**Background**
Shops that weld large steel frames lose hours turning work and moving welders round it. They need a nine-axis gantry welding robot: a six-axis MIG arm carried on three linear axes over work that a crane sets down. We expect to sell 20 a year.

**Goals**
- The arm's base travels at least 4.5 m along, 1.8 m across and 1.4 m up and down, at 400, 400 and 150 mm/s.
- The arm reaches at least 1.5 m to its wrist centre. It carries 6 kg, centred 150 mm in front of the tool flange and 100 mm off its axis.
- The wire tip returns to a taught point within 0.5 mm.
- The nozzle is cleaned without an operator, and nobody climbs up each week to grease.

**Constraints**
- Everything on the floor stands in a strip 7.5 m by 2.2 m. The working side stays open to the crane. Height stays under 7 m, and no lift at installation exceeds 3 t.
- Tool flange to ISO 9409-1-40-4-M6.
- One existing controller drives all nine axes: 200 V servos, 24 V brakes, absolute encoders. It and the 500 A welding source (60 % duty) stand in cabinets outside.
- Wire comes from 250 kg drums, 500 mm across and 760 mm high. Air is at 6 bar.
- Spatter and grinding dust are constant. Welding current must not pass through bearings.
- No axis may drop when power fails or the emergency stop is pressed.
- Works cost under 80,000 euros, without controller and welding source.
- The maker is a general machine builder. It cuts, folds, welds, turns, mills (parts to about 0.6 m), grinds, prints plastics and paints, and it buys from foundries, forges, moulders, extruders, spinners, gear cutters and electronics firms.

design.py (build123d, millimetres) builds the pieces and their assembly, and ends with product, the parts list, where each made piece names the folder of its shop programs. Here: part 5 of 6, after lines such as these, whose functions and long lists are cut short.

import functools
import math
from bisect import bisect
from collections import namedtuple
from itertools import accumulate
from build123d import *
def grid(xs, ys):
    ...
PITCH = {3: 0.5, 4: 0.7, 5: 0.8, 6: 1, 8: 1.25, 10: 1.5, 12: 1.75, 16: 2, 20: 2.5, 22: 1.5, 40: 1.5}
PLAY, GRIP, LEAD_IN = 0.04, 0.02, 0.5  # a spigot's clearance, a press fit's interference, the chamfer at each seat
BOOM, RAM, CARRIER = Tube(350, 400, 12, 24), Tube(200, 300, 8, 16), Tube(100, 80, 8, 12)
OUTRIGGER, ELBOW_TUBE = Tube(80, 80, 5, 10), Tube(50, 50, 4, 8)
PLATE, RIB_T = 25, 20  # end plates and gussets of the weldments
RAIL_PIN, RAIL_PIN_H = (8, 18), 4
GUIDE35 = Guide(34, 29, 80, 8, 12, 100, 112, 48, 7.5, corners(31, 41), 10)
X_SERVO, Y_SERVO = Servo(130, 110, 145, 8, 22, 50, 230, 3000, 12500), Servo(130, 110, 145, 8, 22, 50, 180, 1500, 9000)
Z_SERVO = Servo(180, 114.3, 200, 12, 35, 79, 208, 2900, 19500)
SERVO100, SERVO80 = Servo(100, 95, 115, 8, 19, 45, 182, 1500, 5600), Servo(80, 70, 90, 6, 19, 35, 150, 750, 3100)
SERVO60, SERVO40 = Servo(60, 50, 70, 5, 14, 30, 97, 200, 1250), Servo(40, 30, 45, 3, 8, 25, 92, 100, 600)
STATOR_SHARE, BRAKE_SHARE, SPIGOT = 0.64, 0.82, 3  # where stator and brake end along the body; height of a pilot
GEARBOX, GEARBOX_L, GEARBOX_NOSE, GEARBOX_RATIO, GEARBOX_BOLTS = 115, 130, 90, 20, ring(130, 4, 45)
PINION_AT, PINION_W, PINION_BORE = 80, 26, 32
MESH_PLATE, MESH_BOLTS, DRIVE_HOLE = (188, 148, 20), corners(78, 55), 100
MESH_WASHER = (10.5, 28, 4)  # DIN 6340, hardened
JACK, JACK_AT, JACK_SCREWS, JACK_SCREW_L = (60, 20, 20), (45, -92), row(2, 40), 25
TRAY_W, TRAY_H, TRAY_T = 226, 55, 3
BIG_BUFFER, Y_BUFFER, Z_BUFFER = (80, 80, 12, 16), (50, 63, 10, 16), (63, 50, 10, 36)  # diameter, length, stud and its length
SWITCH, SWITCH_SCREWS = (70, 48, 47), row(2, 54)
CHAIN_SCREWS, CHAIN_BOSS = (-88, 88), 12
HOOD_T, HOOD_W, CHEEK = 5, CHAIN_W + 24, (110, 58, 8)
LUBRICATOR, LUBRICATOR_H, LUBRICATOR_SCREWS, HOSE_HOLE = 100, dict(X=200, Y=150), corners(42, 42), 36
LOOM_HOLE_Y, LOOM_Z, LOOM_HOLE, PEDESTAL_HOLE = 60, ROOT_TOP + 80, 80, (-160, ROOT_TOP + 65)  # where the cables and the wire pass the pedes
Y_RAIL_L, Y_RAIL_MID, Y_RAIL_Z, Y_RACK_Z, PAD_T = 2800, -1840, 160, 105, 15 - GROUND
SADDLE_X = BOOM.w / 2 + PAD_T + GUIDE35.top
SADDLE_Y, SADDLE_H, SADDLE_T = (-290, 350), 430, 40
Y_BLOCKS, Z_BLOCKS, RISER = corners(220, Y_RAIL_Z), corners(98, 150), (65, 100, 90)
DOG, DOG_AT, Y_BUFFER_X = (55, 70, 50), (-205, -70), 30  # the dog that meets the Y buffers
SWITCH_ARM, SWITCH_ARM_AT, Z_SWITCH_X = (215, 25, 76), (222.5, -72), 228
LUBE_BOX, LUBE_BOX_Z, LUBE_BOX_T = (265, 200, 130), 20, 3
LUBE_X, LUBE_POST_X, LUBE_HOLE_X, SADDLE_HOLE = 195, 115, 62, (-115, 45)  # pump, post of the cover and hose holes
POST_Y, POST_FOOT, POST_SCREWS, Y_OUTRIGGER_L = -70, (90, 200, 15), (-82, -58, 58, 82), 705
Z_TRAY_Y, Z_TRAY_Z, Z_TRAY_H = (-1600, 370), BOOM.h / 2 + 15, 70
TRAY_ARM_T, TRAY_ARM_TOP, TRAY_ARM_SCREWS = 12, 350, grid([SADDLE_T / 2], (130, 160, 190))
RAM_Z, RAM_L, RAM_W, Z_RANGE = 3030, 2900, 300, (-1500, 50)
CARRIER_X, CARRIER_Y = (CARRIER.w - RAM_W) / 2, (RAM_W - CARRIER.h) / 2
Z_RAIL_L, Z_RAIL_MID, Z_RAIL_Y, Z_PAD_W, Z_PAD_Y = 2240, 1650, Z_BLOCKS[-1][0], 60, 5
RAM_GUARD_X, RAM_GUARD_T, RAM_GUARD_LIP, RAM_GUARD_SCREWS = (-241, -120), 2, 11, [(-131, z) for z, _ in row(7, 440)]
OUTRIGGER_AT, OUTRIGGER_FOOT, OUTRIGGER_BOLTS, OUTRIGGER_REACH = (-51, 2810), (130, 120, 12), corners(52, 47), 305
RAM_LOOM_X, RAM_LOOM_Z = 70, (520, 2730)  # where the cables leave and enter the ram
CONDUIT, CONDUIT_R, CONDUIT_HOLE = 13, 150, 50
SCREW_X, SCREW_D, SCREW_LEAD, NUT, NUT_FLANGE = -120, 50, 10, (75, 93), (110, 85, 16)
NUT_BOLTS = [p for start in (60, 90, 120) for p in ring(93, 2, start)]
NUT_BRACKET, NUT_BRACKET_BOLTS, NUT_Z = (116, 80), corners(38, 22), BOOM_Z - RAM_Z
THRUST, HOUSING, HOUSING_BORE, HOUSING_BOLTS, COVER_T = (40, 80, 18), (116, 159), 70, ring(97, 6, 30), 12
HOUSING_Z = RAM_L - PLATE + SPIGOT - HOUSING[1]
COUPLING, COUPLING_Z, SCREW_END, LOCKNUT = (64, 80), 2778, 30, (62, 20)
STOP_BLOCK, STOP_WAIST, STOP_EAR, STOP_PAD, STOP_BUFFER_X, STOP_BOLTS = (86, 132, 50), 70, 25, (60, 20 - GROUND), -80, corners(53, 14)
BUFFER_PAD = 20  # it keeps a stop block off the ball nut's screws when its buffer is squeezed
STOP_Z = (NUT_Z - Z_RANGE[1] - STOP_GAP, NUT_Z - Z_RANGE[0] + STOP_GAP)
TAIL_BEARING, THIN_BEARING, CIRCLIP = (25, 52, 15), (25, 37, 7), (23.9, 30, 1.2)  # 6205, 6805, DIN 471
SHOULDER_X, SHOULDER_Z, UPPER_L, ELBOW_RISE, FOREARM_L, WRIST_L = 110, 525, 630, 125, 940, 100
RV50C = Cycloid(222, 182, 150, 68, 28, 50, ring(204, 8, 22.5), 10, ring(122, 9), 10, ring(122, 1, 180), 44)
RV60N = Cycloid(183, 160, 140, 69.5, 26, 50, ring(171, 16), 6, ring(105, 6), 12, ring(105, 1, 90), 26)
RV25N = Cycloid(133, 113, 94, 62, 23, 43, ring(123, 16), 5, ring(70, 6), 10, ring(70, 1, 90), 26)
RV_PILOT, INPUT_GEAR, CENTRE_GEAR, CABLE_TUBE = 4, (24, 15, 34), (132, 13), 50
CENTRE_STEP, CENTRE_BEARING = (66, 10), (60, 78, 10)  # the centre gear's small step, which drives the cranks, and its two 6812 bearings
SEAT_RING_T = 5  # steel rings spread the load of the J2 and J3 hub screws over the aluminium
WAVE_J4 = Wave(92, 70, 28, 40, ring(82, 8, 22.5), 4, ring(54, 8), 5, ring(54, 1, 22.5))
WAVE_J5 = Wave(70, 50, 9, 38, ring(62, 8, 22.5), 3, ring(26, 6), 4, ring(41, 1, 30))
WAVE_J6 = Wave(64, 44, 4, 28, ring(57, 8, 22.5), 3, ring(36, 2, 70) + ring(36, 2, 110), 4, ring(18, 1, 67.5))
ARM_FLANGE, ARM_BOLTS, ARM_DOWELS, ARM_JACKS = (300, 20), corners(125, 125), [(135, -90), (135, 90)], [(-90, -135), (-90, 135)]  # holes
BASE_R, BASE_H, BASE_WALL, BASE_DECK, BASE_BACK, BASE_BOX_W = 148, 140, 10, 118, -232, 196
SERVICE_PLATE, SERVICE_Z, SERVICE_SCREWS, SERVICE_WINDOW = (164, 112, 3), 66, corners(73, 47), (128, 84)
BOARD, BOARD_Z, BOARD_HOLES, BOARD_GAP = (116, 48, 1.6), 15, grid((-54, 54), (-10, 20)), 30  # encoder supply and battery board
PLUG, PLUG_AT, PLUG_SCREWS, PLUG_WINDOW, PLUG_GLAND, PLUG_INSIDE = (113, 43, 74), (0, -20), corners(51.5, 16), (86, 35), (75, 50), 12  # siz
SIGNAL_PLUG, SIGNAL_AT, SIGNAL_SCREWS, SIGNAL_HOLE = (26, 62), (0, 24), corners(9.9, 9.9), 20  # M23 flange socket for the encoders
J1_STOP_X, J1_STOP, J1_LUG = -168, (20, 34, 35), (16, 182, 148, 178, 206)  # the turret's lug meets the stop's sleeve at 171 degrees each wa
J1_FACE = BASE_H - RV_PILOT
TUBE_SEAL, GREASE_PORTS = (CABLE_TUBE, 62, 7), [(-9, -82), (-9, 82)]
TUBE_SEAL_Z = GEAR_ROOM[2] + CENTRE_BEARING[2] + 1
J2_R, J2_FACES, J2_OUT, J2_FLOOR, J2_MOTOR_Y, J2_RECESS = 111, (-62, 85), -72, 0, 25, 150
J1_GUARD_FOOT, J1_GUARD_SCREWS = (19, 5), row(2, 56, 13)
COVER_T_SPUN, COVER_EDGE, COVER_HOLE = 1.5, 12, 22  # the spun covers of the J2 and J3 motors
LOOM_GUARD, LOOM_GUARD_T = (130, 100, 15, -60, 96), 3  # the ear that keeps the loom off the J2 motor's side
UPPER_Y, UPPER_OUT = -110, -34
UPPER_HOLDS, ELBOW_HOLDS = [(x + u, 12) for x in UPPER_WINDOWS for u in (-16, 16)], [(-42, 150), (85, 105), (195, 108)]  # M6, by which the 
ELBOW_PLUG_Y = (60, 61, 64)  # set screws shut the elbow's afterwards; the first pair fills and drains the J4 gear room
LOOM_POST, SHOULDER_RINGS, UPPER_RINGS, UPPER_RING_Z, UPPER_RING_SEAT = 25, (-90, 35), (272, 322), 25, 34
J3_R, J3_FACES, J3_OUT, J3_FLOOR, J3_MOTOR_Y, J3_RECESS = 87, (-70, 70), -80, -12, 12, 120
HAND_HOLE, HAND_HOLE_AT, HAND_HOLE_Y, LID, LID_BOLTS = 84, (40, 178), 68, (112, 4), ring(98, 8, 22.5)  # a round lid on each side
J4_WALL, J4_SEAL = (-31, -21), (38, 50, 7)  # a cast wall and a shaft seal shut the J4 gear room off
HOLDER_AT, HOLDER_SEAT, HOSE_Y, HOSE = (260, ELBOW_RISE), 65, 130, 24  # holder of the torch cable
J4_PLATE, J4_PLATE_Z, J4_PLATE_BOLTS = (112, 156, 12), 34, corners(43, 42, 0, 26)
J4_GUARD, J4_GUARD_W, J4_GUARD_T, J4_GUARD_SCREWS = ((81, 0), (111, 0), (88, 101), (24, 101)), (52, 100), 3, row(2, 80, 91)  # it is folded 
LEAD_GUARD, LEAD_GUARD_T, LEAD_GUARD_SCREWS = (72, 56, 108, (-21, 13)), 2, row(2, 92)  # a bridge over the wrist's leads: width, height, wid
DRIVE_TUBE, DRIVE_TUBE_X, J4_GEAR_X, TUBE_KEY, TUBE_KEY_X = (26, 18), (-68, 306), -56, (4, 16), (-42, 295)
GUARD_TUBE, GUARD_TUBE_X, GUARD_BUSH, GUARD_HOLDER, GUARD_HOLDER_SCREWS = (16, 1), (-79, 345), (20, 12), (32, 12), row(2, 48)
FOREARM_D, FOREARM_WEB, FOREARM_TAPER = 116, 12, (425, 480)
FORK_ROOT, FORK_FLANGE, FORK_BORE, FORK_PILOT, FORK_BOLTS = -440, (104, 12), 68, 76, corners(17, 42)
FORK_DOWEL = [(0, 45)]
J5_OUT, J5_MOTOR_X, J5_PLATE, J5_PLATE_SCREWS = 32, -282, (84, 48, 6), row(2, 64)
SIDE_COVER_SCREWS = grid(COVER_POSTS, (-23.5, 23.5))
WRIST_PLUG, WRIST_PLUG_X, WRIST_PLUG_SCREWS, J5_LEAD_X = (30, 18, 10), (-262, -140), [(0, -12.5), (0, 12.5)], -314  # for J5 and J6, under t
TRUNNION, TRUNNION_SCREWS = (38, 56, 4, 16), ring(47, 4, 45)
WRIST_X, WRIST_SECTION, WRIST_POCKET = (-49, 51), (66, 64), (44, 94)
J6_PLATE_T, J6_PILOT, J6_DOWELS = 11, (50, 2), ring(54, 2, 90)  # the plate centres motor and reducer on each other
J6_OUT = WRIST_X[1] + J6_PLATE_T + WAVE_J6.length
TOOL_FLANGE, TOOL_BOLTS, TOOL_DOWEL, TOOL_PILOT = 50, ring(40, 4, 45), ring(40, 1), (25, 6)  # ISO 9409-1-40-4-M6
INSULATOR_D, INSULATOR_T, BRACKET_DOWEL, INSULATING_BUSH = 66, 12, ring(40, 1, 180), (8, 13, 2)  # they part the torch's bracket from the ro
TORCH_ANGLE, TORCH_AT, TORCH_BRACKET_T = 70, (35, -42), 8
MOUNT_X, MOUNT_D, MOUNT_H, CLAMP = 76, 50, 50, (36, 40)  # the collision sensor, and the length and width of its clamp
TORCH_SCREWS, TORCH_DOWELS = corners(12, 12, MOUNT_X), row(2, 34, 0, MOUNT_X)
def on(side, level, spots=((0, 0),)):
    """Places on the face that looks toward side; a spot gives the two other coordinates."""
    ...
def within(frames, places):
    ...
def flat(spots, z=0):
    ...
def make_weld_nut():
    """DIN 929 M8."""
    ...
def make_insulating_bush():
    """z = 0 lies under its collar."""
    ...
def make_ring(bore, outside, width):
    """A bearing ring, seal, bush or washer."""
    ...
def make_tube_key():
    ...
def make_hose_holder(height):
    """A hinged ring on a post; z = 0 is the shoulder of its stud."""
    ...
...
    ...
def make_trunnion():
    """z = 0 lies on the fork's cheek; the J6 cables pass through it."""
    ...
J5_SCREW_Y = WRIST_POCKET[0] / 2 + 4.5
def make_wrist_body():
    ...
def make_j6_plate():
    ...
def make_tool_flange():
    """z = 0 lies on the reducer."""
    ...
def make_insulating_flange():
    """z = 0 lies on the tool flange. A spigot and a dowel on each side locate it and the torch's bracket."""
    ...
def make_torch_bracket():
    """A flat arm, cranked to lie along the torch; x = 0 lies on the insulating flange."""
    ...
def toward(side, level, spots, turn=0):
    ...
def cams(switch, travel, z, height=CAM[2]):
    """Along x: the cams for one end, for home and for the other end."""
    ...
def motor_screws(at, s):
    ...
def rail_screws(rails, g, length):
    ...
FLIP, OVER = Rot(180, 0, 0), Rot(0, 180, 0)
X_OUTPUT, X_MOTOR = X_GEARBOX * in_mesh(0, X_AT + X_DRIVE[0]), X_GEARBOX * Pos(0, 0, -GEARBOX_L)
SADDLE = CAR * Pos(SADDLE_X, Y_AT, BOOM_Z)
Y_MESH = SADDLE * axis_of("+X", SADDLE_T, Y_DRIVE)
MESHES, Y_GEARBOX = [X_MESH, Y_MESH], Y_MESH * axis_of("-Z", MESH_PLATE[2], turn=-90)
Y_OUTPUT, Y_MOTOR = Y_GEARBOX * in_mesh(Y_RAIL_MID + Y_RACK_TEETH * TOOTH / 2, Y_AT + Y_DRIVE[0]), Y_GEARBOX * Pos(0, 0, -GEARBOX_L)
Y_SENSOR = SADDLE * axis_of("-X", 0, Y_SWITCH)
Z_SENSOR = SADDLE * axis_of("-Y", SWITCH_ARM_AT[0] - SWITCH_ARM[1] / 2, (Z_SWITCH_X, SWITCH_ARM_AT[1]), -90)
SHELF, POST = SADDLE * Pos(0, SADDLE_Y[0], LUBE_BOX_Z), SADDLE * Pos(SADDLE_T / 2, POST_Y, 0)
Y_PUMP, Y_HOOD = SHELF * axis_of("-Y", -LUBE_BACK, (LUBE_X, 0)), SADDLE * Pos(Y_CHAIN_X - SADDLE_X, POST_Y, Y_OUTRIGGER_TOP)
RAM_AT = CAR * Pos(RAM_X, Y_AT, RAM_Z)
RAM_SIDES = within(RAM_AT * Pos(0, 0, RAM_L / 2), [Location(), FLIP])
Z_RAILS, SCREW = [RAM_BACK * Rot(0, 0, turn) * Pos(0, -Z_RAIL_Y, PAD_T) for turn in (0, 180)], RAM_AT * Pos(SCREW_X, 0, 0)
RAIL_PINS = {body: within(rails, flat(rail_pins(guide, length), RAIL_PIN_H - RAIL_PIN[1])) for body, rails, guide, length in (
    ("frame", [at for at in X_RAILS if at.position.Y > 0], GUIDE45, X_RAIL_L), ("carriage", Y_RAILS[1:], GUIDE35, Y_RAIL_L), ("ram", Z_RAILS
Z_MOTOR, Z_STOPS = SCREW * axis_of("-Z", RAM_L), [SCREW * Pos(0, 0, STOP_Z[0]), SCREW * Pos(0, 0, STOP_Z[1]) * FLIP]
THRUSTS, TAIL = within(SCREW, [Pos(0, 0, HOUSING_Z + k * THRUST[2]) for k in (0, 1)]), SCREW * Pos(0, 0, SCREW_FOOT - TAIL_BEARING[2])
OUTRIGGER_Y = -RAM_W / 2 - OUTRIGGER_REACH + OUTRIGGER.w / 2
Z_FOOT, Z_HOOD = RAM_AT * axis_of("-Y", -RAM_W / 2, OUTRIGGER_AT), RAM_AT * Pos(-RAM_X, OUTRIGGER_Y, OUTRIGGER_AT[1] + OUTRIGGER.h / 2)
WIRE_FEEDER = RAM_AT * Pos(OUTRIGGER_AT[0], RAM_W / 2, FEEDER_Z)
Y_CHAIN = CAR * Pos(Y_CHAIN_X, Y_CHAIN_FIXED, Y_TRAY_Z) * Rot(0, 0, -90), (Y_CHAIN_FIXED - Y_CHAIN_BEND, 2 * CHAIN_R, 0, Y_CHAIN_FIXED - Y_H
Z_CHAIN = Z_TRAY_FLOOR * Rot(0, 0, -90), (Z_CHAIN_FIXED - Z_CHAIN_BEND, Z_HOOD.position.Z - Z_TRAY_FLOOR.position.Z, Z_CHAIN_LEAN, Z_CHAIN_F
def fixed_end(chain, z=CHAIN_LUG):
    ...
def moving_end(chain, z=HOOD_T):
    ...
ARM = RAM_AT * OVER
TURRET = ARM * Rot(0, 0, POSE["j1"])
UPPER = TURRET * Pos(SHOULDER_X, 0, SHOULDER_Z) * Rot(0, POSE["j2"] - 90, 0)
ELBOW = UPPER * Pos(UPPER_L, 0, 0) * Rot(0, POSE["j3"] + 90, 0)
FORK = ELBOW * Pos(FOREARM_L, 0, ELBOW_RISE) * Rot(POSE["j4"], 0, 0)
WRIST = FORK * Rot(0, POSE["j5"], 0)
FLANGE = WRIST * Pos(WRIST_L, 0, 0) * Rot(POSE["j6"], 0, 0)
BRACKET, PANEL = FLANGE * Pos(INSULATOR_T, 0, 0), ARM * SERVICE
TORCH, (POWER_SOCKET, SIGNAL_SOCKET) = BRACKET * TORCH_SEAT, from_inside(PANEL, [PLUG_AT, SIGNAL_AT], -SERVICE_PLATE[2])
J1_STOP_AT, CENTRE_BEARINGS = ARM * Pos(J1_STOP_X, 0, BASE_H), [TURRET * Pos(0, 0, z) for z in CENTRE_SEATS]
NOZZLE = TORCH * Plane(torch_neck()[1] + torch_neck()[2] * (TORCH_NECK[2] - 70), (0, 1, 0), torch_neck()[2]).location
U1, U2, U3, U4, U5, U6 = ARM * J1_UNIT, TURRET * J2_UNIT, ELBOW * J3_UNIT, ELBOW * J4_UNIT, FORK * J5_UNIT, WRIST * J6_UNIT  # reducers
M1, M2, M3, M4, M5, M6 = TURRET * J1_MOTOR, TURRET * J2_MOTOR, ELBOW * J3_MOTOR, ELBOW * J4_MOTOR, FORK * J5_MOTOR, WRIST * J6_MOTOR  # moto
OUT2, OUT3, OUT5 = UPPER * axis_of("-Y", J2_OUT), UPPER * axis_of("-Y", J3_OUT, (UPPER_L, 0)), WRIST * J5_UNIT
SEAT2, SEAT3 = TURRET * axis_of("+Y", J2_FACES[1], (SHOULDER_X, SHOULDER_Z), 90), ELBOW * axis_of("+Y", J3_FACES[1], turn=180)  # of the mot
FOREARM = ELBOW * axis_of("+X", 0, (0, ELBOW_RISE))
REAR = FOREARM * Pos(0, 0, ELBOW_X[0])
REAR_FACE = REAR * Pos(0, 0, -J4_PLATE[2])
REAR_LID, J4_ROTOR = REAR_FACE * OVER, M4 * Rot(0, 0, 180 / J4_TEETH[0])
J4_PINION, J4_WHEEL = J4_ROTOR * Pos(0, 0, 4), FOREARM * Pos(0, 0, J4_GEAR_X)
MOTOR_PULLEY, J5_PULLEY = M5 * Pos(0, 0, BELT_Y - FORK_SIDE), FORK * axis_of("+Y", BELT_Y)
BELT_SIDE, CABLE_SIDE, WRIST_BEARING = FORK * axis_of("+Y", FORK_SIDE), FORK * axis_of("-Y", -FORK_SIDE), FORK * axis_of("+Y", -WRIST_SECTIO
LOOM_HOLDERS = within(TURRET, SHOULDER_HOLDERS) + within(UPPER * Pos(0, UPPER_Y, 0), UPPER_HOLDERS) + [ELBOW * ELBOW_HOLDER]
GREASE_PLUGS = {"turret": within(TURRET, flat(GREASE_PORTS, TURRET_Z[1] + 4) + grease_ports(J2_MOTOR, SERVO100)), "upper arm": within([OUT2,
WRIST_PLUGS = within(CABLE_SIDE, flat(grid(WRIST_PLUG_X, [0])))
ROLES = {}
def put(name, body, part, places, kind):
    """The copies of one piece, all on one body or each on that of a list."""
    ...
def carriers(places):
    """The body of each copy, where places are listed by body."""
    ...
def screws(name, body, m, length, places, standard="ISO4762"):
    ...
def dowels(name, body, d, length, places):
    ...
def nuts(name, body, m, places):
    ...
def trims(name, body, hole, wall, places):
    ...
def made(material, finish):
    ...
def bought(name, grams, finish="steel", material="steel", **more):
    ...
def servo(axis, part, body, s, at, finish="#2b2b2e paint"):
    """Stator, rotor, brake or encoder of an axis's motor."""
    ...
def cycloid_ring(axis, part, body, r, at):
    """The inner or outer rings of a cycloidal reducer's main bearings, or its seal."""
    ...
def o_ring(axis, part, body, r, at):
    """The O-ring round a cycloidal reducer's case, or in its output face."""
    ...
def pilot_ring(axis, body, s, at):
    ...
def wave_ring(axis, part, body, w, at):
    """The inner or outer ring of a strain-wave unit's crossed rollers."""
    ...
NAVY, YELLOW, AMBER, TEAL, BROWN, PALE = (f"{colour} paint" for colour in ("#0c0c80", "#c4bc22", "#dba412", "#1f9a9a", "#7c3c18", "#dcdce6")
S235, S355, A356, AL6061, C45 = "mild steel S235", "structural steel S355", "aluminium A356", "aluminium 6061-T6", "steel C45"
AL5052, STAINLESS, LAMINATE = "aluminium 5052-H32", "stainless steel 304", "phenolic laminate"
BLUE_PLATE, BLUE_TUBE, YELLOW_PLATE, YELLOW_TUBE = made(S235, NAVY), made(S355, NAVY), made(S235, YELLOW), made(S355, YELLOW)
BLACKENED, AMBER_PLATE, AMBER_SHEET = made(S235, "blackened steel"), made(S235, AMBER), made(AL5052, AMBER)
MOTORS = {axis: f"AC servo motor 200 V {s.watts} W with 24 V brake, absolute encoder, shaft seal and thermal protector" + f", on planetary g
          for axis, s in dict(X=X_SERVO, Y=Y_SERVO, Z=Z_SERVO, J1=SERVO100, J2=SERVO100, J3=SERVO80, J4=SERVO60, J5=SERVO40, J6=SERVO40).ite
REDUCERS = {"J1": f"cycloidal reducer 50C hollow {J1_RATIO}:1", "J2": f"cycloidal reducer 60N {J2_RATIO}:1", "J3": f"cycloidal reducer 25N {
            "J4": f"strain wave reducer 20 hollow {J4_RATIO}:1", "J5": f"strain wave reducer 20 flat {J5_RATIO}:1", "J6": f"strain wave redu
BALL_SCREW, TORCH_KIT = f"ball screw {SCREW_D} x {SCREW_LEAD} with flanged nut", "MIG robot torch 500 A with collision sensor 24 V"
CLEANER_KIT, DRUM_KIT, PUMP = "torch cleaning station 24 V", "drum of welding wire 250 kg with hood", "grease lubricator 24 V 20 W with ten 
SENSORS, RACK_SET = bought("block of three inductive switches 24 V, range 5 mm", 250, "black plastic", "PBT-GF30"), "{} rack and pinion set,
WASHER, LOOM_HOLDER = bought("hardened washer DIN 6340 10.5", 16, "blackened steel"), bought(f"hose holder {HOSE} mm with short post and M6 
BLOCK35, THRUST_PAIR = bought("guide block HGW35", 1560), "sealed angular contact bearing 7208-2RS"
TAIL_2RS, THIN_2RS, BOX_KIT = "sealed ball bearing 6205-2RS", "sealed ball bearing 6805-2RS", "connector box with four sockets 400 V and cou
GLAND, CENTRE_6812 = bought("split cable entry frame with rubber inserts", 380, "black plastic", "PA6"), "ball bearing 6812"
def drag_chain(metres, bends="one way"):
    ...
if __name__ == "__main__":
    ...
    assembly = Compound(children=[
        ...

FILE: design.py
        *put("Z block", "saddle", make_guide_block(35), within(SADDLE, toward("-X", SADDLE_T + RISER[0] + GUIDE35.top, Z_BLOCKS, -90)), BLOCK35),  # Z block
        *screws("Z block screw", "saddle", 10, 110, within(SADDLE, on("-X", 11, Z_BLOCK_SCREWS))),  # Z block screw
        *put("Nut bracket", "saddle", make_nut_bracket(), SCREW * Pos(0, 0, NUT_Z), BLACKENED),  # Nut bracket
        *screws("Nut bracket screw", "saddle", 12, 50, within(SADDLE, on("-X", 13, NUT_BRACKET_BOLTS))),  # Nut bracket screw
        *put("Ball nut", "saddle", make_ball_nut(), SCREW * Pos(0, 0, NUT_Z + NUT_BRACKET[1] / 2), bought(BALL_SCREW, 2200)),  # Ball nut
        *screws("Ball nut screw", "saddle", 10, 35, within(SCREW, flat(NUT_BOLTS, NUT_Z + NUT_BRACKET[1] / 2 + NUT_FLANGE[2]))),  # Ball nut screw
        *put("Buffer dog", "saddle", make_buffer_dog(), SADDLE * Pos(-DOG[0] / 2, *DOG_AT), BLACKENED),  # Buffer dog
        *screws("Dog screw", "saddle", 10, 50, within(SADDLE, on("+X", SADDLE_T - 11, shifted([DOG_AT], DOG_SCREWS)))),  # Dog screw
        *put("Switch arm", "saddle", make_switch_arm(), SADDLE * Pos(SADDLE_T + SWITCH_ARM[0] / 2, *SWITCH_ARM_AT), BLACKENED),  # Switch arm

        *screws("Switch arm screw", "saddle", 8, 45, within(SADDLE, on("-X", 9, shifted([SWITCH_ARM_AT], ARM_SCREWS)))),  # Switch arm screw
        *put("Y switch", "saddle", make_switch(), Y_SENSOR, SENSORS),  # Y switch
        *screws("Y switch screw", "saddle", 5, 20, within(Y_SENSOR, flat(SWITCH_SCREWS, 10))),  # Y switch screw
        *put("Z switch", "saddle", make_switch(), Z_SENSOR, SENSORS),  # Z switch
        *screws("Z switch screw", "saddle", 5, 20, within(Z_SENSOR, flat(SWITCH_SCREWS, 10))),  # Z switch screw
        *put("Y mesh plate", "saddle", make_mesh_plate(), Y_MESH, BLACKENED),  # Y mesh plate
        *screws("Mesh screw", ["carriage"] * 4 + ["saddle"] * 4, 10, 45, within(MESHES, flat(MESH_BOLTS, MESH_PLATE[2] + MESH_WASHER[2]))),  # Mesh screw
        *put("Mesh washer", ["carriage"] * 4 + ["saddle"] * 4, make_ring(*MESH_WASHER), within(MESHES, flat(MESH_BOLTS, MESH_PLATE[2])), WASHER),  # Mesh washer
        *put("Jack block", ["carriage", "saddle"], make_jack_block(), within(MESHES, flat([JACK_AT])), BLACKENED),  # Jack block
        *screws("Jack block screw", ["carriage"] * 2 + ["saddle"] * 2, 8, 35, within(MESHES, flat(shifted([JACK_AT], JACK_SCREWS), JACK[2]))),  # Jack block screw
        *screws("Jack screw", ["carriage", "saddle"], 10, JACK_SCREW_L, within(MESHES, on("-Y", -MESH_PLATE[1] / 2 - JACK_SCREW_L, [(JACK_AT[0], JACK[2] / 2)])), "ISO4026"),  # Jack screw
        *put("Y gearbox case", "saddle", make_gearbox(), Y_GEARBOX, bought(MOTORS["Y"], 4500)),  # Y gearbox case
        *screws("Gearbox screw", ["carriage"] * 4 + ["saddle"] * 4, 8, 25, within(MESHES, on("-Z", 9, GEARBOX_BOLTS))),  # Gearbox screw
        *put("Y gearbox output", "Y pinion", make_gearbox_output(), Y_OUTPUT, bought(MOTORS["Y"], 3500)),  # Y gearbox output
        *put("Y pinion", "Y pinion", make_pinion(), Y_OUTPUT * Pos(0, 0, PINION_AT), bought(RACK_SET.format("Y"), 410)),  # Y pinion
        *screws("Pinion screw", ["X pinion", "Y pinion"], 8, 20, within([X_OUTPUT, Y_OUTPUT], [Pos(0, 0, PINION_AT + PINION_W)])),  # Pinion screw
        *servo("Y", "stator", "saddle", Y_SERVO, Y_MOTOR),  # Y stator
        *servo("Y", "rotor", "Y rotor", Y_SERVO, Y_MOTOR),  # Y rotor
        *servo("Y", "brake", "saddle", Y_SERVO, Y_MOTOR),  # Y brake
        *servo("Y", "encoder", "saddle", Y_SERVO, Y_MOTOR),  # Y encoder
        *put("Lubricator shelf", "saddle", make_lubricator_shelf(), SHELF, made(S235, BROWN)),  # Lubricator shelf
        *put("Cover post", "saddle", make_cover_post(), SHELF * axis_of("-Y", -LUBE_BACK - LUBE_POST_L / 2, (LUBE_POST_X, 0)), made(S235, BROWN)),  # Cover post
        *screws("Shelf screw", "saddle", 8, 16, within(SHELF, on("-Y", -LUBE_BACK, SHELF_SCREWS))),  # Shelf screw
        *put("Y lubricator", "saddle", make_lubricator(LUBRICATOR_H["Y"]), Y_PUMP, bought(PUMP, 1300, TEAL, "PA6")),  # Y lubricator
        *put("Y lubricator lid", "saddle", make_lubricator_lid(), Y_PUMP * Pos(0, 0, LUBRICATOR_H["Y"] - 14), bought(PUMP, 100, "white plastic", "PA6")),  # Y lubricator lid
        *screws("Y lubricator screw", "saddle", 6, 20, within(Y_PUMP, flat(LUBRICATOR_SCREWS, 8))),  # Y lubricator screw
        *nuts("Y lubricator nut", "saddle", 6, from_inside(Y_PUMP, LUBRICATOR_SCREWS, -LUBE_BACK)),  # Y lubricator nut
        *trims("Shelf trim", "saddle", HOSE_HOLE, LUBE_BACK, SHELF * axis_of("+Y", 0, (LUBE_HOLE_X, 0))),  # Shelf trim
        *trims("Saddle trim", "saddle", HOSE_HOLE, SADDLE_T, SADDLE * axis_of("+X", SADDLE_T, SADDLE_HOLE)),  # Saddle trim
        *put("Lubricator cover", "saddle", make_lubricator_cover(), SHELF, made(S235, BROWN)),  # Lubricator cover
        *screws("Lubricator cover screw", "saddle", 6, 12, SHELF * axis_of("-Y", -LUBE_BOX[1], (LUBE_POST_X, 0)), "ISO7380"),  # Lubricator cover screw
        *put("Post foot", "saddle", make_post_foot(), POST * Pos(0, 0, SADDLE_H / 2), BLUE_PLATE),  # Post foot
        *screws("Post screw", "saddle", 10, 30, within(POST, flat(grid([0], POST_SCREWS), POST_Z[0]))),  # Post screw
        *put("Saddle post", "saddle", make_saddle_post(), POST * Pos(0, 0, sum(POST_Z) / 2), BLUE_TUBE),  # Saddle post
        *put("Y outrigger", "saddle", make_y_outrigger(), POST * Pos((OUTRIGGER.w - Y_OUTRIGGER_L) / 2, 0, POST_Z[1] + OUTRIGGER.h / 2), BLUE_TUBE),  # Y outrigger
        *put("Post gusset", "saddle", make_post_gusset(), POST * Pos(-OUTRIGGER.w / 2, 0, POST_Z[1]) * OVER, BLUE_PLATE),  # Post gusset
        *put("Y chain hood", "saddle", make_chain_hood(), Y_HOOD, BLUE_PLATE),  # Y chain hood
        *put("Y hood cheek", "saddle", make_hood_cheek(), Y_HOOD * Pos(HOOD_W / 2, 0, 0), BLUE_PLATE),  # Y hood cheek
        *put("Y chain", "saddle", make_chain(*Y_CHAIN[1]), Y_CHAIN[0], drag_chain(1.9)),  # Y chain
        *screws("Y chain end screw", "saddle", 8, 16, moving_end(Y_CHAIN)),  # Y chain end screw
        *put("Z tray", "saddle", make_z_tray(), SADDLE * Pos(-SADDLE_X, sum(Z_TRAY_Y) / 2, Z_TRAY_Z) * Rot(0, 0, 90), YELLOW_PLATE),  # Z tray
        *put("Tray arm", "saddle", make_tray_arm(), [SADDLE * Pos(0, y + math.copysign(TRAY_ARM_T / 2, y), 0) for y in SADDLE_Y], YELLOW_PLATE),  # Tray arm
        *screws("Tray arm screw", "saddle", 10, 30, within(SADDLE, on("-Y", SADDLE_Y[0] - TRAY_ARM_T, TRAY_ARM_SCREWS) + on("+Y", SADDLE_Y[1] + TRAY_ARM_T, TRAY_ARM_SCREWS))),  # Tray arm screw
        *put("Tray nut", "saddle", make_weld_nut(), [at * FLIP for at in fixed_end(Z_CHAIN, -TRAY_T)], bought("weld nut DIN 929 M8", 6)),  # Tray nut
        *screws("Z chain screw", "saddle", 8, 16, fixed_end(Z_CHAIN)),  # Z chain screw

        *put("Ram tube", "ram", make_ram_tube(), RAM_AT * Pos(RAM_TUBE_AT[0], 0, RAM_TUBE_AT[1]), BLUE_TUBE),  # Ram tube
        *put("Rail carrier", "ram", make_rail_carrier(), within(RAM_SIDES, [Pos(CARRIER_X, -CARRIER_Y, 0)]), BLUE_TUBE),  # Rail carrier
        *put("Z rail pad", "ram", make_z_rail_pad(), within(Z_RAILS, [Pos(0, -Z_PAD_Y, -PAD_T / 2)]), BLUE_PLATE),  # Z rail pad
        *put("Ram head", "ram", make_ram_head(), RAM_AT * Pos(0, 0, RAM_L - PLATE), BLUE_PLATE),  # Ram head
        *put("Ram foot", "ram", make_ram_foot(), RAM_AT, BLUE_PLATE),  # Ram foot
        *put("Stop pad", "ram", make_stop_pad(), [SCREW * axis_of("-X", STOP_BACK + STOP_PAD[1] / 2, (0, z)) for z in STOP_Z], BLUE_PLATE),  # Stop pad
        *trims("Ram trim", "ram", LOOM_HOLE, RAM.wall, within(RAM_AT, on("+Y", RAM.h / 2, [(RAM_LOOM_X, RAM_LOOM_Z[0])]) + on("-Y", -RAM.h / 2, [(RAM_LOOM_X, RAM_LOOM_Z[1])]))),  # Ram trim
        *trims("Ram conduit trim", "ram", CONDUIT_HOLE, RAM.wall, within(RAM_AT, on("-Y", -RAM.h / 2, RAM_HOLES[:1]) + on("+Y", RAM.h / 2, RAM_HOLES[1:]))),  # Ram conduit trim
        *trims("Ram head trim", "ram", CONDUIT_HOLE, PLATE, RAM_AT * Pos(RAM_LOOM_X, 0, RAM_L)),  # Ram head trim
        *put("Z cam", "ram", make_switch_cam(), within(Z_SENSOR * Pos(0, 0, SWITCH_ARM_AT[0] - SWITCH_ARM[1] / 2 - RAM_W / 2) * FLIP, cams((0, 0), Z_RANGE, 0)), BLUE_PLATE),  # Z cam
        *put("Z rail", "ram", make_rail(35, Z_RAIL_L), Z_RAILS, bought(f"guide rail HGR35 x {Z_RAIL_L}", 6.3 * Z_RAIL_L)),  # Z rail
        *screws("Z rail screw", "ram", 8, 30, rail_screws(Z_RAILS, GUIDE35, Z_RAIL_L)),  # Z rail screw
        *dowels("Rail pin", carriers(RAIL_PINS), *RAIL_PIN, sum(RAIL_PINS.values(), [])),  # Rail pin
        *put("Ram guard", "ram", make_ram_guard(), RAM_SIDES, YELLOW_PLATE),  # Ram guard
        *screws("Ram guard screw", "ram", 5, 8, within(RAM_SIDES, on("-Y", -RAM_W / 2 - RAM_GUARD_T, RAM_GUARD_SCREWS)), "ISO7380"),  # Ram guard screw
        *put("Stop block", "ram", make_stop_block(), Z_STOPS, made(S355, "blackened steel")),  # Stop block
        *screws("Stop block screw", "ram", 12, 40, within(Z_STOPS, on("-X", STOP_BACK - STOP_EAR, STOP_BOLTS))),  # Stop block screw
        *put("Buffer pad", "ram", make_buffer_pad(), within(Z_STOPS, [Pos(STOP_BUFFER_X, 0, (STOP_BLOCK[2] + BUFFER_PAD) / 2)]), BLACKENED),  # Buffer pad
        *put("Z buffer", "ram", make_buffer(Z_BUFFER), within(Z_STOPS, [Pos(STOP_BUFFER_X, 0, STOP_BLOCK[2] / 2 + BUFFER_PAD)]), bought("solid polyurethane buffer 63 x 50 M10, 90 Shore A", 210, "#c8b070 plastic", "TPU")),  # Z buffer
        *put("Ball screw", "Z screw", make_ball_screw(), SCREW * Pos(0, 0, SCREW_SHOULDER), bought(BALL_SCREW, 29000)),  # Ball screw
        *put("Tail bearing inner", "Z screw", make_floating_ring(*TAIL_BEARING, False), TAIL, bought(TAIL_2RS, 45)),  # Tail bearing inner
        *put("Tail bearing outer", "ram", make_floating_ring(*TAIL_BEARING, True), TAIL, bought(TAIL_2RS, 85)),  # Tail bearing outer
        *put("Circlip", "Z screw", make_circlip(), TAIL * Pos(0, 0, -CIRCLIP[2]), bought("retaining clip DIN 471 25 x 1.2", 2, "blackened steel", "spring steel", flexible=True)),  # Circlip
        *put("Thrust bearing inner", "Z screw", bearing_rings(*THRUST)[0], THRUSTS, bought(THRUST_PAIR, 130)),  # Thrust bearing inner
        *put("Thrust bearing outer", "ram", bearing_rings(*THRUST)[1], THRUSTS, bought(THRUST_PAIR, 240)),  # Thrust bearing outer
        *put("Locknut", "Z screw", make_locknut(), SCREW * Pos(0, 0, LOCKNUT_Z + 2), bought("precision locknut M40 x 1.5", 250)),  # Locknut
        *put("Coupling", "Z screw", make_coupling(), SCREW * Pos(0, 0, COUPLING_Z), bought("backlash-free jaw coupling 160 N m with steel hubs, bores 30 and 35, keyed", 1400)),  # Coupling
        *screws("Coupling screw", "Z screw", 8, 12, within(SCREW * Pos(0, 0, COUPLING_Z), COUPLING_SCREW), "ISO4026"),  # Coupling screw
        *put("Screw housing", "ram", make_screw_housing(), SCREW * Pos(0, 0, HOUSING_Z), made(C45, "blackened steel")),  # Screw housing
        *screws("Housing screw", "ram", 8, 25, within(SCREW, flat(HOUSING_BOLTS, RAM_L - SPIGOT - 9))),  # Housing screw
        *put("Bearing cover", "ram", make_bearing_cover(), SCREW * Pos(0, 0, HOUSING_Z - COVER_T), made(C45, "blackened steel")),  # Bearing cover
        *screws("Bearing cover screw", "ram", 8, 25, within(SCREW, on("-Z", HOUSING_Z - COVER_T, HOUSING_BOLTS))),  # Bearing cover screw
        *servo("Z", "stator", "ram", Z_SERVO, Z_MOTOR, "#55555a paint"),  # Z stator
        *servo("Z", "rotor", "Z screw", Z_SERVO, Z_MOTOR),  # Z rotor
        *servo("Z", "brake", "ram", Z_SERVO, Z_MOTOR, "#8c8c90 paint"),  # Z brake
        *servo("Z", "encoder", "ram", Z_SERVO, Z_MOTOR),  # Z encoder
        *screws("Z motor screw", "ram", 12, 45, motor_screws(Z_MOTOR, Z_SERVO)),  # Z motor screw
        *put("Outrigger foot", "ram", make_outrigger_foot(), Z_FOOT, made(S235, PALE)),  # Outrigger foot
        *screws("Outrigger screw", "ram", 8, 20, within(Z_FOOT, flat(OUTRIGGER_BOLTS, OUTRIGGER_FOOT[2]))),  # Outrigger screw
        *put("Outrigger stub", "ram", make_outrigger_stub(), RAM_AT * Pos(OUTRIGGER_AT[0], -(RAM_W + OUTRIGGER_FOOT[2] + OUTRIGGER_REACH) / 2, OUTRIGGER_AT[1]), made(S355, PALE)),  # Outrigger stub
        *put("Z outrigger", "ram", make_z_outrigger(), RAM_AT * Pos(sum(Z_OUTRIGGER_X) / 2, OUTRIGGER_Y, OUTRIGGER_AT[1]), made(S355, PALE)),  # Z outrigger
        *put("Z chain hood", "ram", make_chain_hood(), Z_HOOD, made(S235, PALE)),  # Z chain hood
        *put("Z hood cheek", "ram", make_hood_cheek(), Z_HOOD * Pos(HOOD_W / 2, 0, 0), made(S235, PALE)),  # Z hood cheek
        *put("Z chain", "saddle", make_chain(*Z_CHAIN[1]), Z_CHAIN[0], drag_chain(2.9, "both ways")),  # Z chain
        *screws("Z chain end screw", "ram", 8, 30, moving_end(Z_CHAIN)),  # Z chain end screw
        *nuts("Z chain nut", "ram", 8, [at * FLIP for at in moving_end(Z_CHAIN, -CHAIN_BOSS)]),  # Z chain nut
        *put("Wire feeder", "ram", make_feeder(), WIRE_FEEDER, bought("robot wire feeder 42 V 100 W with gas valve and insulated drive block", 6500, "#2b2b2e paint")),  # Wire feeder
        *screws("Feeder screw", "ram", 8, 16, within(WIRE_FEEDER, on("+Y", 8, OUTRIGGER_BOLTS))),  # Feeder screw

        *put("Arm base", "ram", make_arm_base(), ARM, made("cast iron", AMBER)),  # Arm base
        *screws("Arm bolt", "ram", 16, 40, within(ARM, flat(ARM_BOLTS, ARM_FLANGE[1]))),  # Arm bolt
        *dowels("Arm dowel", "ram", 10, 30, within(ARM, flat(ARM_DOWELS, -15))),  # Arm dowel
        *put("Service plate", "ram", make_service_plate(), PANEL, AMBER_PLATE),  # Service plate
        *screws("Service plate screw", "ram", 5, 12, from_inside(PANEL, SERVICE_SCREWS, -SERVICE_PLATE[2]), "ISO7380"),  # Service plate screw
        *put("Board spacer", "ram", make_spacer(), within(PANEL, flat(shifted([(0, BOARD_Z)], BOARD_HOLES))), bought(f"hexagon spacer M3 x {BOARD_GAP}", 1, "brass", "brass")),  # Board spacer
        *screws("Spacer screw", "ram", 3, 6, from_inside(PANEL, shifted([(0, BOARD_Z)], BOARD_HOLES), -SERVICE_PLATE[2])),  # Spacer screw
        *put("Battery board", "ram", make_battery_board(), PANEL * Pos(0, BOARD_Z, BOARD_GAP), made("FR4", "green plastic")),  # Battery board
        *screws("Board screw", "ram", 3, 6, within(PANEL, flat(shifted([(0, BOARD_Z)], BOARD_HOLES), BOARD_GAP + BOARD[2]))),  # Board screw
        *put("Arm plug", "ram", make_arm_plug(), POWER_SOCKET, bought("keyed modular plug and socket 400 V, size 16 B, 9 poles of 40 A and 21 of 10 A", 520, "#8c8c90 paint", "aluminium")),  # Arm plug
        *screws("Plug screw", "ram", 4, 10, within(PANEL, flat(shifted([PLUG_AT], PLUG_SCREWS)))),  # Plug screw
        *put("Encoder plug", "ram", make_encoder_plug(), SIGNAL_SOCKET, bought("keyed 17-pole M23 plug and socket 60 V 7 A", 130, "nickel", "brass")),  # Encoder plug
        *screws("Encoder plug screw", "ram", 3, 8, within(PANEL, flat(shifted([SIGNAL_AT], SIGNAL_SCREWS)))),  # Encoder plug screw
        *put("J1 stop", "ram", make_ring(J1_STOP[0] + 0.5, *J1_STOP[1:]), J1_STOP_AT, bought("stop sleeve 34 x 35, steel with a polyurethane jacket", 90, "black paint")),  # J1 stop
        *screws("J1 stop screw", "ram", J1_STOP[0], 60, J1_STOP_AT * Pos(0, 0, J1_STOP[2])),  # J1 stop screw
        *put("J1 carrier", "ram", make_cycloid_carrier(50), U1, bought(REDUCERS["J1"], 7300)),  # J1 carrier
        *screws("J1 hub screw", "ram", 10, 35, within(U1, flat(RV50C.hub_bolts, J1_FACE - BASE_DECK))),  # J1 hub screw
        *cycloid_ring("J1", "inner", "ram", RV50C, U1),  # J1 main bearing inner
        *cycloid_ring("J1", "outer", "turret", RV50C, U1),  # J1 main bearing outer
        *cycloid_ring("J1", "oil seal", "turret", RV50C, U1),  # J1 oil seal
        *put("J1 case", "turret", make_cycloid_case(50), U1, bought(REDUCERS["J1"], 5400)),  # J1 case
        *o_ring("J1", "case", "turret", RV50C, U1),  # J1 case O-ring
        *screws("J1 case screw", "turret", 10, 40, within(U1, flat(RV50C.bolts, -RV50C.front))),  # J1 case screw
        *put("J1 centre gear", "J1 centre gear", make_centre_gear(), TURRET, bought(REDUCERS["J1"], 1450)),  # J1 centre gear
        *put("Centre bearing inner", "J1 centre gear", make_floating_ring(*CENTRE_BEARING, False), CENTRE_BEARINGS, bought(CENTRE_6812, 40)),  # Centre bearing inner
        *put("Centre bearing outer", ["ram", "turret"], make_floating_ring(*CENTRE_BEARING, True), CENTRE_BEARINGS, bought(CENTRE_6812, 65)),  # Centre bearing outer
        *put("J1 input gear", "J1 rotor", make_input_gear(SERVO100), M1 * Pos(0, 0, SERVO100.reach), bought(REDUCERS["J1"], 220)),  # J1 input gear
        *servo("J1", "stator", "turret", SERVO100, M1, "#3c4854 paint"),  # J1 stator
        *servo("J1", "rotor", "J1 rotor", SERVO100, M1),  # J1 rotor
        *servo("J1", "brake", "turret", SERVO100, M1),  # J1 brake
        *servo("J1", "encoder", "turret", SERVO100, M1),  # J1 encoder
        *screws("J1 motor screw", "turret", 8, 25, motor_screws(M1, SERVO100)),  # J1 motor screw
        *pilot_ring("J1", "turret", SERVO100, M1),  # J1 motor O-ring
        *put("Turret", "turret", make_turret(), TURRET, made("cast iron", AMBER)),  # Turret
        *put("Tube seal", "turret", make_ring(*TUBE_SEAL), TURRET * Pos(0, 0, TUBE_SEAL_Z), bought("shaft seal 50 x 62 x 7", 12, "black rubber", "rubber NBR")),  # Tube seal
        *put("J1 guard", "turret", make_j1_guard(), TURRET * J1_GUARD_AT, AMBER_PLATE),  # J1 guard
        *put("J1 guard foot", "turret", make_j1_guard_foot(), TURRET * J1_GUARD_AT, AMBER_PLATE),  # J1 guard foot
        *screws("J1 guard screw", "turret", 5, 16, within(TURRET * J1_GUARD_AT, flat(J1_GUARD_SCREWS, J1_GUARD_FOOT[1]))),  # J1 guard screw

        *put("J2 case", "turret", make_cycloid_case(60), U2, bought(REDUCERS["J2"], 3100)),  # J2 case
        *o_ring("J2", "case", "turret", RV60N, U2),  # J2 case O-ring
        *screws("J2 case screw", "turret", 6, 35, within(U2, flat(RV60N.bolts, -RV60N.front))),  # J2 case screw
        *cycloid_ring("J2", "outer", "turret", RV60N, U2),  # J2 main bearing outer
        *cycloid_ring("J2", "oil seal", "turret", RV60N, U2),  # J2 oil seal
        *cycloid_ring("J2", "inner", "upper arm", RV60N, U2),  # J2 main bearing inner
        *put("J2 carrier", "upper arm", make_cycloid_carrier(60), OUT2, bought(REDUCERS["J2"], 5000)),  # J2 carrier
        *o_ring("J2", "hub", "upper arm", RV60N, OUT2),  # J2 hub O-ring
        *put("Shoulder ring", "upper arm", make_shoulder_ring(), OUT2 * Pos(0, 0, J2_OUT - UPPER_Y), made(S355, "blackened steel")),  # Shoulder ring
        *screws("J2 hub screw", "upper arm", 12, 60, within(OUT2, flat(RV60N.hub_bolts, J2_OUT - UPPER_Y + SEAT_RING_T))),  # J2 hub screw
        *put("J2 input gear", "J2 rotor", make_input_gear(SERVO100), M2 * Pos(0, 0, SERVO100.reach), bought(REDUCERS["J2"], 220)),  # J2 input gear
        *servo("J2", "stator", "turret", SERVO100, M2),  # J2 stator
        *servo("J2", "rotor", "J2 rotor", SERVO100, M2),  # J2 rotor
        *servo("J2", "brake", "turret", SERVO100, M2),  # J2 brake
        *servo("J2", "encoder", "turret", SERVO100, M2),  # J2 encoder
        *screws("J2 motor screw", "turret", 8, 25, motor_screws(M2, SERVO100)),  # J2 motor screw
        *pilot_ring("J2", "turret", SERVO100, M2),  # J2 motor O-ring
        *put("Loom guard", "turret", make_loom_guard(), SEAT2, AMBER_PLATE),  # Loom guard
        *put("J2 cover", "turret", make_j2_cover(), SEAT2 * Pos(0, 0, LOOM_GUARD_T + J2_COVER[1]) * FLIP, AMBER_SHEET),  # J2 cover
        *screws("J2 cover screw", "turret", 4, 12, within(SEAT2, flat(J2_COVER[2], LOOM_GUARD_T + COVER_T_SPUN))),  # J2 cover screw
        *put("Upper arm", "upper arm", make_upper_arm(), UPPER * Pos(0, UPPER_Y, 0), made(A356, AMBER)),  # Upper arm

        *put("J3 carrier", "upper arm", make_cycloid_carrier(25), OUT3, bought(REDUCERS["J3"], 2000)),  # J3 carrier
        *o_ring("J3", "hub", "upper arm", RV25N, OUT3),  # J3 hub O-ring
        *put("Elbow ring", "upper arm", make_elbow_ring(), OUT3 * Pos(0, 0, J3_OUT - UPPER_Y), made(S355, "blackened steel")),  # Elbow ring
        *screws("J3 hub screw", "upper arm", 10, 50, within(OUT3, flat(RV25N.hub_bolts, J3_OUT - UPPER_Y + SEAT_RING_T))),  # J3 hub screw
        *cycloid_ring("J3", "inner", "upper arm", RV25N, U3),  # J3 main bearing inner
        *cycloid_ring("J3", "outer", "elbow", RV25N, U3),  # J3 main bearing outer
        *cycloid_ring("J3", "oil seal", "elbow", RV25N, U3),  # J3 oil seal
        *put("J3 case", "elbow", make_cycloid_case(25), U3, bought(REDUCERS["J3"], 1300)),  # J3 case
        *o_ring("J3", "case", "elbow", RV25N, U3),  # J3 case O-ring
        *screws("J3 case screw", "elbow", 5, 30, within(U3, flat(RV25N.bolts, -RV25N.front))),  # J3 case screw
        *put("J3 input gear", "J3 rotor", make_input_gear(SERVO80), M3 * Pos(0, 0, SERVO80.reach), bought(REDUCERS["J3"], 180)),  # J3 input gear
        *screws("Input gear screw", ["J1 rotor", "J2 rotor", "J3 rotor"], 5, 20, [at * Pos(0, 0, s.reach + INPUT_GEAR[1] - 5) for at, s in ((M1, SERVO100), (M2, SERVO100), (M3, SERVO80))]),  # Input gear screw
        *servo("J3", "stator", "elbow", SERVO80, M3),  # J3 stator
        *servo("J3", "rotor", "J3 rotor", SERVO80, M3),  # J3 rotor
        *servo("J3", "brake", "elbow", SERVO80, M3),  # J3 brake
        *servo("J3", "encoder", "elbow", SERVO80, M3),  # J3 encoder
        *screws("J3 motor screw", "elbow", 6, 25, motor_screws(M3, SERVO80)),  # J3 motor screw
        *pilot_ring("J3", "elbow", SERVO80, M3),  # J3 motor O-ring

        *screws("Grease plug", carriers(GREASE_PLUGS), 8, 12, sum(GREASE_PLUGS.values(), []), "ISO4026"),  # Grease plug
        *put("J3 cover", "elbow", make_j3_cover(), SEAT3 * Pos(0, 0, J3_COVER[1]) * FLIP, AMBER_SHEET),  # J3 cover
        *screws("J3 cover screw", "elbow", 4, 10, within(SEAT3, flat(J3_COVER[2], COVER_T_SPUN))),  # J3 cover screw
        *put("Elbow housing", "elbow", make_elbow_housing(), ELBOW, made(A356, AMBER)),  # Elbow housing
        *put("Elbow lid", "elbow", make_elbow_lid(), within(ELBOW, LIDS), AMBER_SHEET),  # Elbow lid
        *screws("Elbow lid screw", "elbow", 5, 12, within(within(ELBOW, LIDS), flat(LID_BOLTS, LID[1])), "ISO7380"),  # Elbow lid screw
        *put("Hose holder", "elbow", make_hose_holder(HOSE_Y - HOLDER_SEAT), ELBOW * axis_of("+Y", HOLDER_SEAT, HOLDER_AT), bought(f"hose holder {HOSE} mm with M6 stud", 55, "black paint", "aluminium")),  # Hose holder
        *put("Loom holder", ["turret"] * 2 + ["upper arm"] * 2 + ["elbow"], make_hose_holder(LOOM_POST), LOOM_HOLDERS, LOOM_HOLDER),  # Loom holder
        *screws("Elbow plug", "elbow", 6, 6, [ELBOW * axis_of(side, way * y, spot) for side, way in (("-Y", -1), ("+Y", 1)) for y, spot in zip(ELBOW_PLUG_Y, ELBOW_HOLDS)], "ISO4026"),  # Elbow plug

        *put("J4 plate", "elbow", make_j4_plate(), REAR, made(AL6061, AMBER)),  # J4 plate
        *screws("J4 plate screw", "elbow", 6, 16, from_inside(REAR, J4_PLATE_BOLTS, 6.5 - J4_PLATE[2])),  # J4 plate screw
        *servo("J4", "stator", "elbow", SERVO60, M4, AMBER),  # J4 stator
        *servo("J4", "rotor", "J4 rotor", SERVO60, J4_ROTOR),  # J4 rotor
        *servo("J4", "brake", "elbow", SERVO60, M4),  # J4 brake
        *servo("J4", "encoder", "elbow", SERVO60, M4),  # J4 encoder
        *screws("J4 motor screw", "elbow", 5, 16, motor_screws(M4, SERVO60)),  # J4 motor screw
        *put("J4 pinion", "J4 rotor", make_j4_pinion(), J4_PINION, made(C45, "steel")),  # J4 pinion
        *screws("J4 pinion screw", "J4 rotor", 4, 6, J4_PINION * axis_of("+Y", SERVO60.shaft / 2 + 6, (0, PINION_HUB[1] / 2)), "ISO4026"),  # J4 pinion screw
        *put("J4 gear", "J4 tube", make_j4_gear(), J4_WHEEL, made(C45, "steel")),  # J4 gear
        *screws("J4 gear screw", "J4 tube", 5, 6, J4_WHEEL * axis_of("+Y", (THIN_BEARING[0] + GRIP / 2) / 2 + 6, (0, GEAR_SCREW_Z)), "ISO4026"),  # J4 gear screw
        *put("J4 seal", "elbow", make_ring(J4_SEAL[0], J4_SEAL[1] + GRIP, J4_SEAL[2]), FOREARM * Pos(0, 0, J4_WALL[0]), bought("shaft seal 38 x 50 x 7", 9, "black rubber", "rubber NBR")),  # J4 seal
        *put("Drive tube", "J4 tube", make_drive_tube(), FOREARM, made(C45, "steel")),  # Drive tube
        *put("Tube key", "J4 tube", make_tube_key(), within(FOREARM, on("+X", THIN_BEARING[0] / 2, grid([0], TUBE_KEY_X))), bought("parallel key DIN 6885 A 4 x 4 x 16", 2)),  # Tube key
        *put("Tube bearing inner", "J4 tube", bearing_rings(*THIN_BEARING)[0], REAR * Pos(0, 0, -THIN_BEARING[2]), bought(THIN_2RS, 8)),  # Tube bearing inner
        *put("Tube bearing outer", "elbow", bearing_rings(*THIN_BEARING)[1], REAR * Pos(0, 0, -THIN_BEARING[2]), bought(THIN_2RS, 14)),  # Tube bearing outer
        *put("Guard holder", "elbow", make_guard_holder(), REAR_FACE, made("PA12", "white plastic")),  # Guard holder
        *screws("Guard holder screw", "elbow", 4, 12, from_inside(REAR_FACE, GUARD_HOLDER_SCREWS, -5)),  # Guard holder screw
        *put("Guard tube", "elbow", make_guard_tube(), FOREARM * Pos(0, 0, sum(GUARD_TUBE_X) / 2), made(STAINLESS, "stainless steel")),  # Guard tube
        *put("Guard bush", "forearm", make_ring(GUARD_TUBE[0] + 0.1, GUARD_BUSH[0] + GRIP, GUARD_BUSH[1]), U4 * Pos(0, 0, -GUARD_BUSH[1]), bought("sintered bronze bush 16 x 20 x 12", 10, "bronze", "sintered bronze")),  # Guard bush
        *put("J4 guard", "elbow", make_j4_guard(), REAR_LID, AMBER_PLATE),  # J4 guard
        *put("Lead guard", "elbow", make_lead_guard(), REAR_LID, AMBER_PLATE),  # Lead guard
        *screws("J4 guard screw", "elbow", 4, 12, within(REAR_LID, flat(J4_GUARD_SCREWS, J4_GUARD_T) + flat(LEAD_GUARD_SCREWS, LEAD_GUARD_T))),  # J4 guard screw
        *put("J4 case", "elbow", make_wave_case(4), U4, bought(REDUCERS["J4"], 380)),  # J4 case
        *screws("J4 case screw", "elbow", 4, 25, within(U4, flat(WAVE_J4.bolts, -WAVE_J4.nose))),  # J4 case screw
        *put("J4 wave generator", "J4 tube", make_wave_generator(4), U4, bought(REDUCERS["J4"], 200)),  # J4 wave generator
        *wave_ring("J4", "outer", "elbow", WAVE_J4, U4),  # J4 output bearing outer
        *wave_ring("J4", "inner", "forearm", WAVE_J4, U4),  # J4 output bearing inner
        *put("J4 flexspline", "forearm", make_flexspline(4), U4, bought(REDUCERS["J4"], 380)),  # J4 flexspline
        *screws("J4 hub screw", "forearm", 5, 20, within(U4, flat(WAVE_J4.hub_bolts, FOREARM_WEB))),  # J4 hub screw
        *put("Forearm tube", "forearm", make_forearm_tube(), FOREARM, made(AL6061, AMBER)),  # Forearm tube
        *dowels("Fork dowel", "forearm", 5, 20, within(FOREARM, flat(FORK_DOWEL, FOREARM_L + FORK_ROOT - 10))),  # Fork dowel
        *put("Wrist fork", "forearm", make_wrist_fork(), FORK, made(A356, AMBER)),  # Wrist fork
        *screws("Fork screw", "forearm", 5, 25, within(FORK, on("+X", FORK_ROOT + FORK_FLANGE[1], FORK_BOLTS))),  # Fork screw

        *put("J5 plate", "forearm", make_j5_plate(), M5, made(AL6061, "aluminium")),  # J5 plate
        *screws("J5 plate screw", "forearm", 4, 16, within(M5, flat(J5_PLATE_SCREWS, J5_PLATE[2]))),  # J5 plate screw
        *servo("J5", "stator", "forearm", SERVO40, M5),  # J5 stator
        *servo("J5", "rotor", "J5 rotor", SERVO40, M5),  # J5 rotor
        *servo("J5", "brake", "forearm", SERVO40, M5),  # J5 brake
        *servo("J5", "encoder", "forearm", SERVO40, M5),  # J5 encoder
        *screws("J5 motor screw", "forearm", 3, 10, motor_screws(M5, SERVO40)),  # J5 motor screw
        *put("Motor pulley", "J5 rotor", make_pulley(12), MOTOR_PULLEY, bought("toothed pulley HTD 3M 32 teeth, flanged, with hub", 32, "aluminium", "aluminium")),  # Motor pulley
        *screws("Motor pulley screw", "J5 rotor", 4, 6, within(MOTOR_PULLEY, pulley_screw(12)), "ISO4026"),  # Motor pulley screw
        *put("J5 pulley", "J5 shaft", make_pulley(0), J5_PULLEY, bought("toothed pulley HTD 3M 32 teeth", 22, "aluminium", "aluminium")),  # J5 pulley
        *screws("J5 pulley screw", "J5 shaft", 4, 6, within(J5_PULLEY, pulley_screw(0)), "ISO4026"),  # J5 pulley screw
        *put("J5 belt", "forearm", make_belt(), J5_PULLEY * Pos(J5_MOTOR_X / 2, 0, 0), bought("toothed belt HTD 660-3M-9", 15, "black rubber", "rubber")),  # J5 belt
        *put("J5 case", "forearm", make_wave_case(5), U5, bought(REDUCERS["J5"], 370)),  # J5 case
        *screws("J5 case screw", "forearm", 3, 30, from_inside(U5, WAVE_J5.bolts, 4.5 - WAVE_J5.length)),  # J5 case screw
        *put("J5 wave generator", "J5 shaft", make_wave_generator(5), U5, bought(REDUCERS["J5"], 90)),  # J5 wave generator
        *wave_ring("J5", "outer", "forearm", WAVE_J5, U5),  # J5 output bearing outer
        *wave_ring("J5", "inner", "wrist", WAVE_J5, U5),  # J5 output bearing inner
        *put("J5 flexspline", "wrist", make_flexspline(5), OUT5, bought(REDUCERS["J5"], 200)),  # J5 flexspline
        *screws("J5 hub screw", "wrist", 4, 12, within(OUT5, flat(WAVE_J5.hub_bolts, J5_OUT - J5_SCREW_Y))),  # J5 hub screw
        *put("Wrist plug", "forearm", make_wrist_plug(), WRIST_PLUGS, bought("keyed 12-pole plug and socket 250 V 5 A", 8, "black plastic", "PA6")),  # Wrist plug
        *screws("Wrist plug screw", "forearm", 3, 8, within(WRIST_PLUGS, flat(WRIST_PLUG_SCREWS, 2))),  # Wrist plug screw
        *put("Belt cover", "forearm", make_belt_cover(), BELT_SIDE, made(AL6061, AMBER)),  # Belt cover
        *put("Cable cover", "forearm", make_cable_cover(), CABLE_SIDE, made(AL6061, AMBER)),  # Cable cover
        *screws("Side cover screw", "forearm", 4, 12, within([BELT_SIDE, CABLE_SIDE], flat(SIDE_COVER_SCREWS, 5))),  # Side cover screw
        *put("Trunnion", "forearm", make_trunnion(), CABLE_SIDE * FLIP, made(C45, "steel")),  # Trunnion
        *screws("Trunnion screw", "forearm", 4, 12, within(CABLE_SIDE, flat(TRUNNION_SCREWS, TRUNNION[2]))),  # Trunnion screw
        *put("Wrist bearing inner", "forearm", bearing_rings(*THIN_BEARING)[0], WRIST_BEARING, bought(THIN_2RS, 8)),  # Wrist bearing inner
        *put("Wrist bearing outer", "wrist", bearing_rings(*THIN_BEARING)[1], WRIST_BEARING, bought(THIN_2RS, 14)),  # Wrist bearing outer
        *put("Wrist body", "wrist", make_wrist_body(), WRIST, made(AL6061, AMBER)),  # Wrist body
        *dowels("J6 dowel", "wrist", 3, 10, within(WRIST, on("+X", WRIST_X[1] - 5, J6_DOWELS))),  # J6 dowel

        *put("J6 plate", "wrist", make_j6_plate(), M6, made(AL6061, AMBER)),  # J6 plate
        *servo("J6", "stator", "wrist", SERVO40, M6),  # J6 stator
        *servo("J6", "rotor", "J6 rotor", SERVO40, M6),  # J6 rotor
        *servo("J6", "brake", "wrist", SERVO40, M6),  # J6 brake
        *servo("J6", "encoder", "wrist", SERVO40, M6),  # J6 encoder
        *screws("J6 motor screw", "wrist", 3, 10, motor_screws(M6, SERVO40)),  # J6 motor screw
        *put("J6 case", "wrist", make_wave_case(6), U6, bought(REDUCERS["J6"], 260, "blackened steel")),  # J6 case
        *screws("J6 case screw", "wrist", 3, 40, within(U6, flat(WAVE_J6.bolts, -WAVE_J6.nose))),  # J6 case screw
        *put("J6 wave generator", "J6 rotor", make_wave_generator(6), U6 * Rot(0, 0, 180), bought(REDUCERS["J6"], 60)),  # J6 wave generator
        *screws("J6 cam screw", "J6 rotor", 3, 4, within(U6 * Rot(0, 0, 180), CAM_SCREW), "ISO4026"),  # J6 cam screw
        *wave_ring("J6", "outer", "wrist", WAVE_J6, U6),  # J6 output bearing outer
        *wave_ring("J6", "inner", "flange", WAVE_J6, U6),  # J6 output bearing inner
        *put("J6 flexspline", "flange", make_flexspline(6), U6, bought(REDUCERS["J6"], 130)),  # J6 flexspline
        *put("Tool flange", "flange", make_tool_flange(), U6, made(C45, "blackened steel")),  # Tool flange
        *dowels("Tool dowel", "flange", 6, 12, within(FLANGE, on("+X", -6, TOOL_DOWEL))),  # Tool dowel
        *screws("J6 hub screw", "flange", 4, 12, within(U6, flat(WAVE_J6.hub_bolts, WRIST_L - J6_OUT - 5))),  # J6 hub screw
        *put("Insulating flange", "flange", make_insulating_flange(), FLANGE * axis_of("+X", 0), made(LAMINATE, "#6a4424 plastic")),  # Insulating flange
        *put("Torch bracket", "flange", make_torch_bracket(), BRACKET, BLACKENED),  # Torch bracket
        *dowels("Bracket dowel", "flange", 6, 12, within(BRACKET, on("+X", -6, BRACKET_DOWEL))),  # Bracket dowel
        *dowels("Torch dowel", "flange", 4, 14, within(TORCH, on("-Z", MOUNT_H + TORCH_BRACKET_T, TORCH_DOWELS))),  # Torch dowel
        *put("Insulating bush", "flange", make_insulating_bush(), within(BRACKET, on("+X", TORCH_BRACKET_T, TOOL_BOLTS)), bought("glass-filled insulating collar bush for M6", 1, "black plastic", "PPS-GF40")),  # Insulating bush
        *screws("Torch bracket screw", "flange", 6, 30, within(BRACKET, on("+X", TORCH_BRACKET_T + INSULATING_BUSH[2], TOOL_BOLTS))),  # Torch bracket screw
        *put("Torch mount", "flange", make_torch_mount(), TORCH, bought(TORCH_KIT, 450, "#55555a paint", "aluminium")),  # Torch mount
        *put("Torch body", "flange", make_torch_body(), TORCH, bought(TORCH_KIT, 400, "#2b2b2e paint", "brass")),  # Torch body
        *put("Torch neck", "flange", make_torch_neck(), TORCH, bought(TORCH_KIT, 220, "#55555a paint", "brass")),  # Torch neck
        *put("Gas nozzle", "flange", make_gas_nozzle(), NOZZLE, bought(TORCH_KIT, 110, "#6a5a48 paint", "copper")),  # Gas nozzle
        *screws("Torch screw", "flange", 5, 16, within(TORCH, flat(TORCH_SCREWS, MOUNT_H + TORCH_BRACKET_T))),  # Torch screw
    ])


# ---------------------------------------------------------------- the product

def copies(*names, body=None):
    return [f"{name}-{k + 1}" for name in names for k, its in enumerate(ROLES[name].bodies) if body in (None, its)]


def xyz(vector):
    return [round(v, 5) + 0 for v in vector]


def point(at, *spot):
    return xyz((at * Pos(*spot)).position)


def heading(at, way=(0, 0, 1)):
    return xyz(((at * Pos(*way)).position - at.position).normalized())


def entry(role):
    if "bought" not in role.kind:
        return {"folder": role.part.folder, **role.kind}
    threads = [{"male": cut.kind == "thread", "d": cut.size["d"], "pitch": PITCH[cut.size["d"]], "from": point(cut.at, 0, 0, 0), "to": point(cut.at, 0, 0, -cut.size["depth"])}
               for cut in role.part.cuts if cut.kind in ("tap", "thread")]
    return {**role.kind, "threads": threads} if threads and "grams" in role.kind else role.kind


@functools.cache
def extents(name):
    role = ROLES[name]
    box = role.part.bounding_box()
    ends = [[point(at, x, y, z) for x in (box.min.X, box.max.X) for y in (box.min.Y, box.max.Y) for z in (box.min.Z, box.max.Z)] for at in role.places]
    return {copy: [(min(values), max(values)) for values in zip(*spots)] for copy, spots in zip(copies(name), ends)}


def joined(how, name, *others):
    """Joins each copy of a piece to those copies of the others that it meets."""
    def meet(p, q):
        least, middle, _ = sorted(min(u[1], v[1]) - max(u[0], v[0]) for u, v in zip(p, q))
        return least >= -0.01 and middle > 1
    return [[a, b, how] for other in others for a, p in extents(name).items() for b, q in extents(other).items() if (other != name or a < b) and meet(p, q)]


def fit(name, travel=None, way=(0, 0, 1), singly=False, body=None):
    """Steps that bring a piece's copies in along a way of its own; a screw comes along its axis."""
    role, found = ROLES[name], {}
    for copy, at, its in zip(copies(name), role.places, role.bodies):
        if body not in (None, its):
            continue
        out = heading(at, way)
        found.setdefault(copy if singly else tuple(out), {"put": [], "from": out, "travel": travel or round(role.part.bounding_box().size.Z) + 10})["put"].append(copy)
    return list(found.values())


def drive_in(*names, body=None):
    return [step for name in names for step in fit(name, body=body)]


def tuck_in(name, centres):
    """Screws that come in from the side, toward the nearest centre, and are then driven upward."""
    outward = lambda at: min((at.position - centre.position for centre in centres), key=abs)
    return [{"put": [copy], "path": [[0, 0, -60], xyz(Vector(outward(at).X, outward(at).Y, 0).normalized() * 400)]} for copy, at in zip(copies(name), ROLES[name].places)]
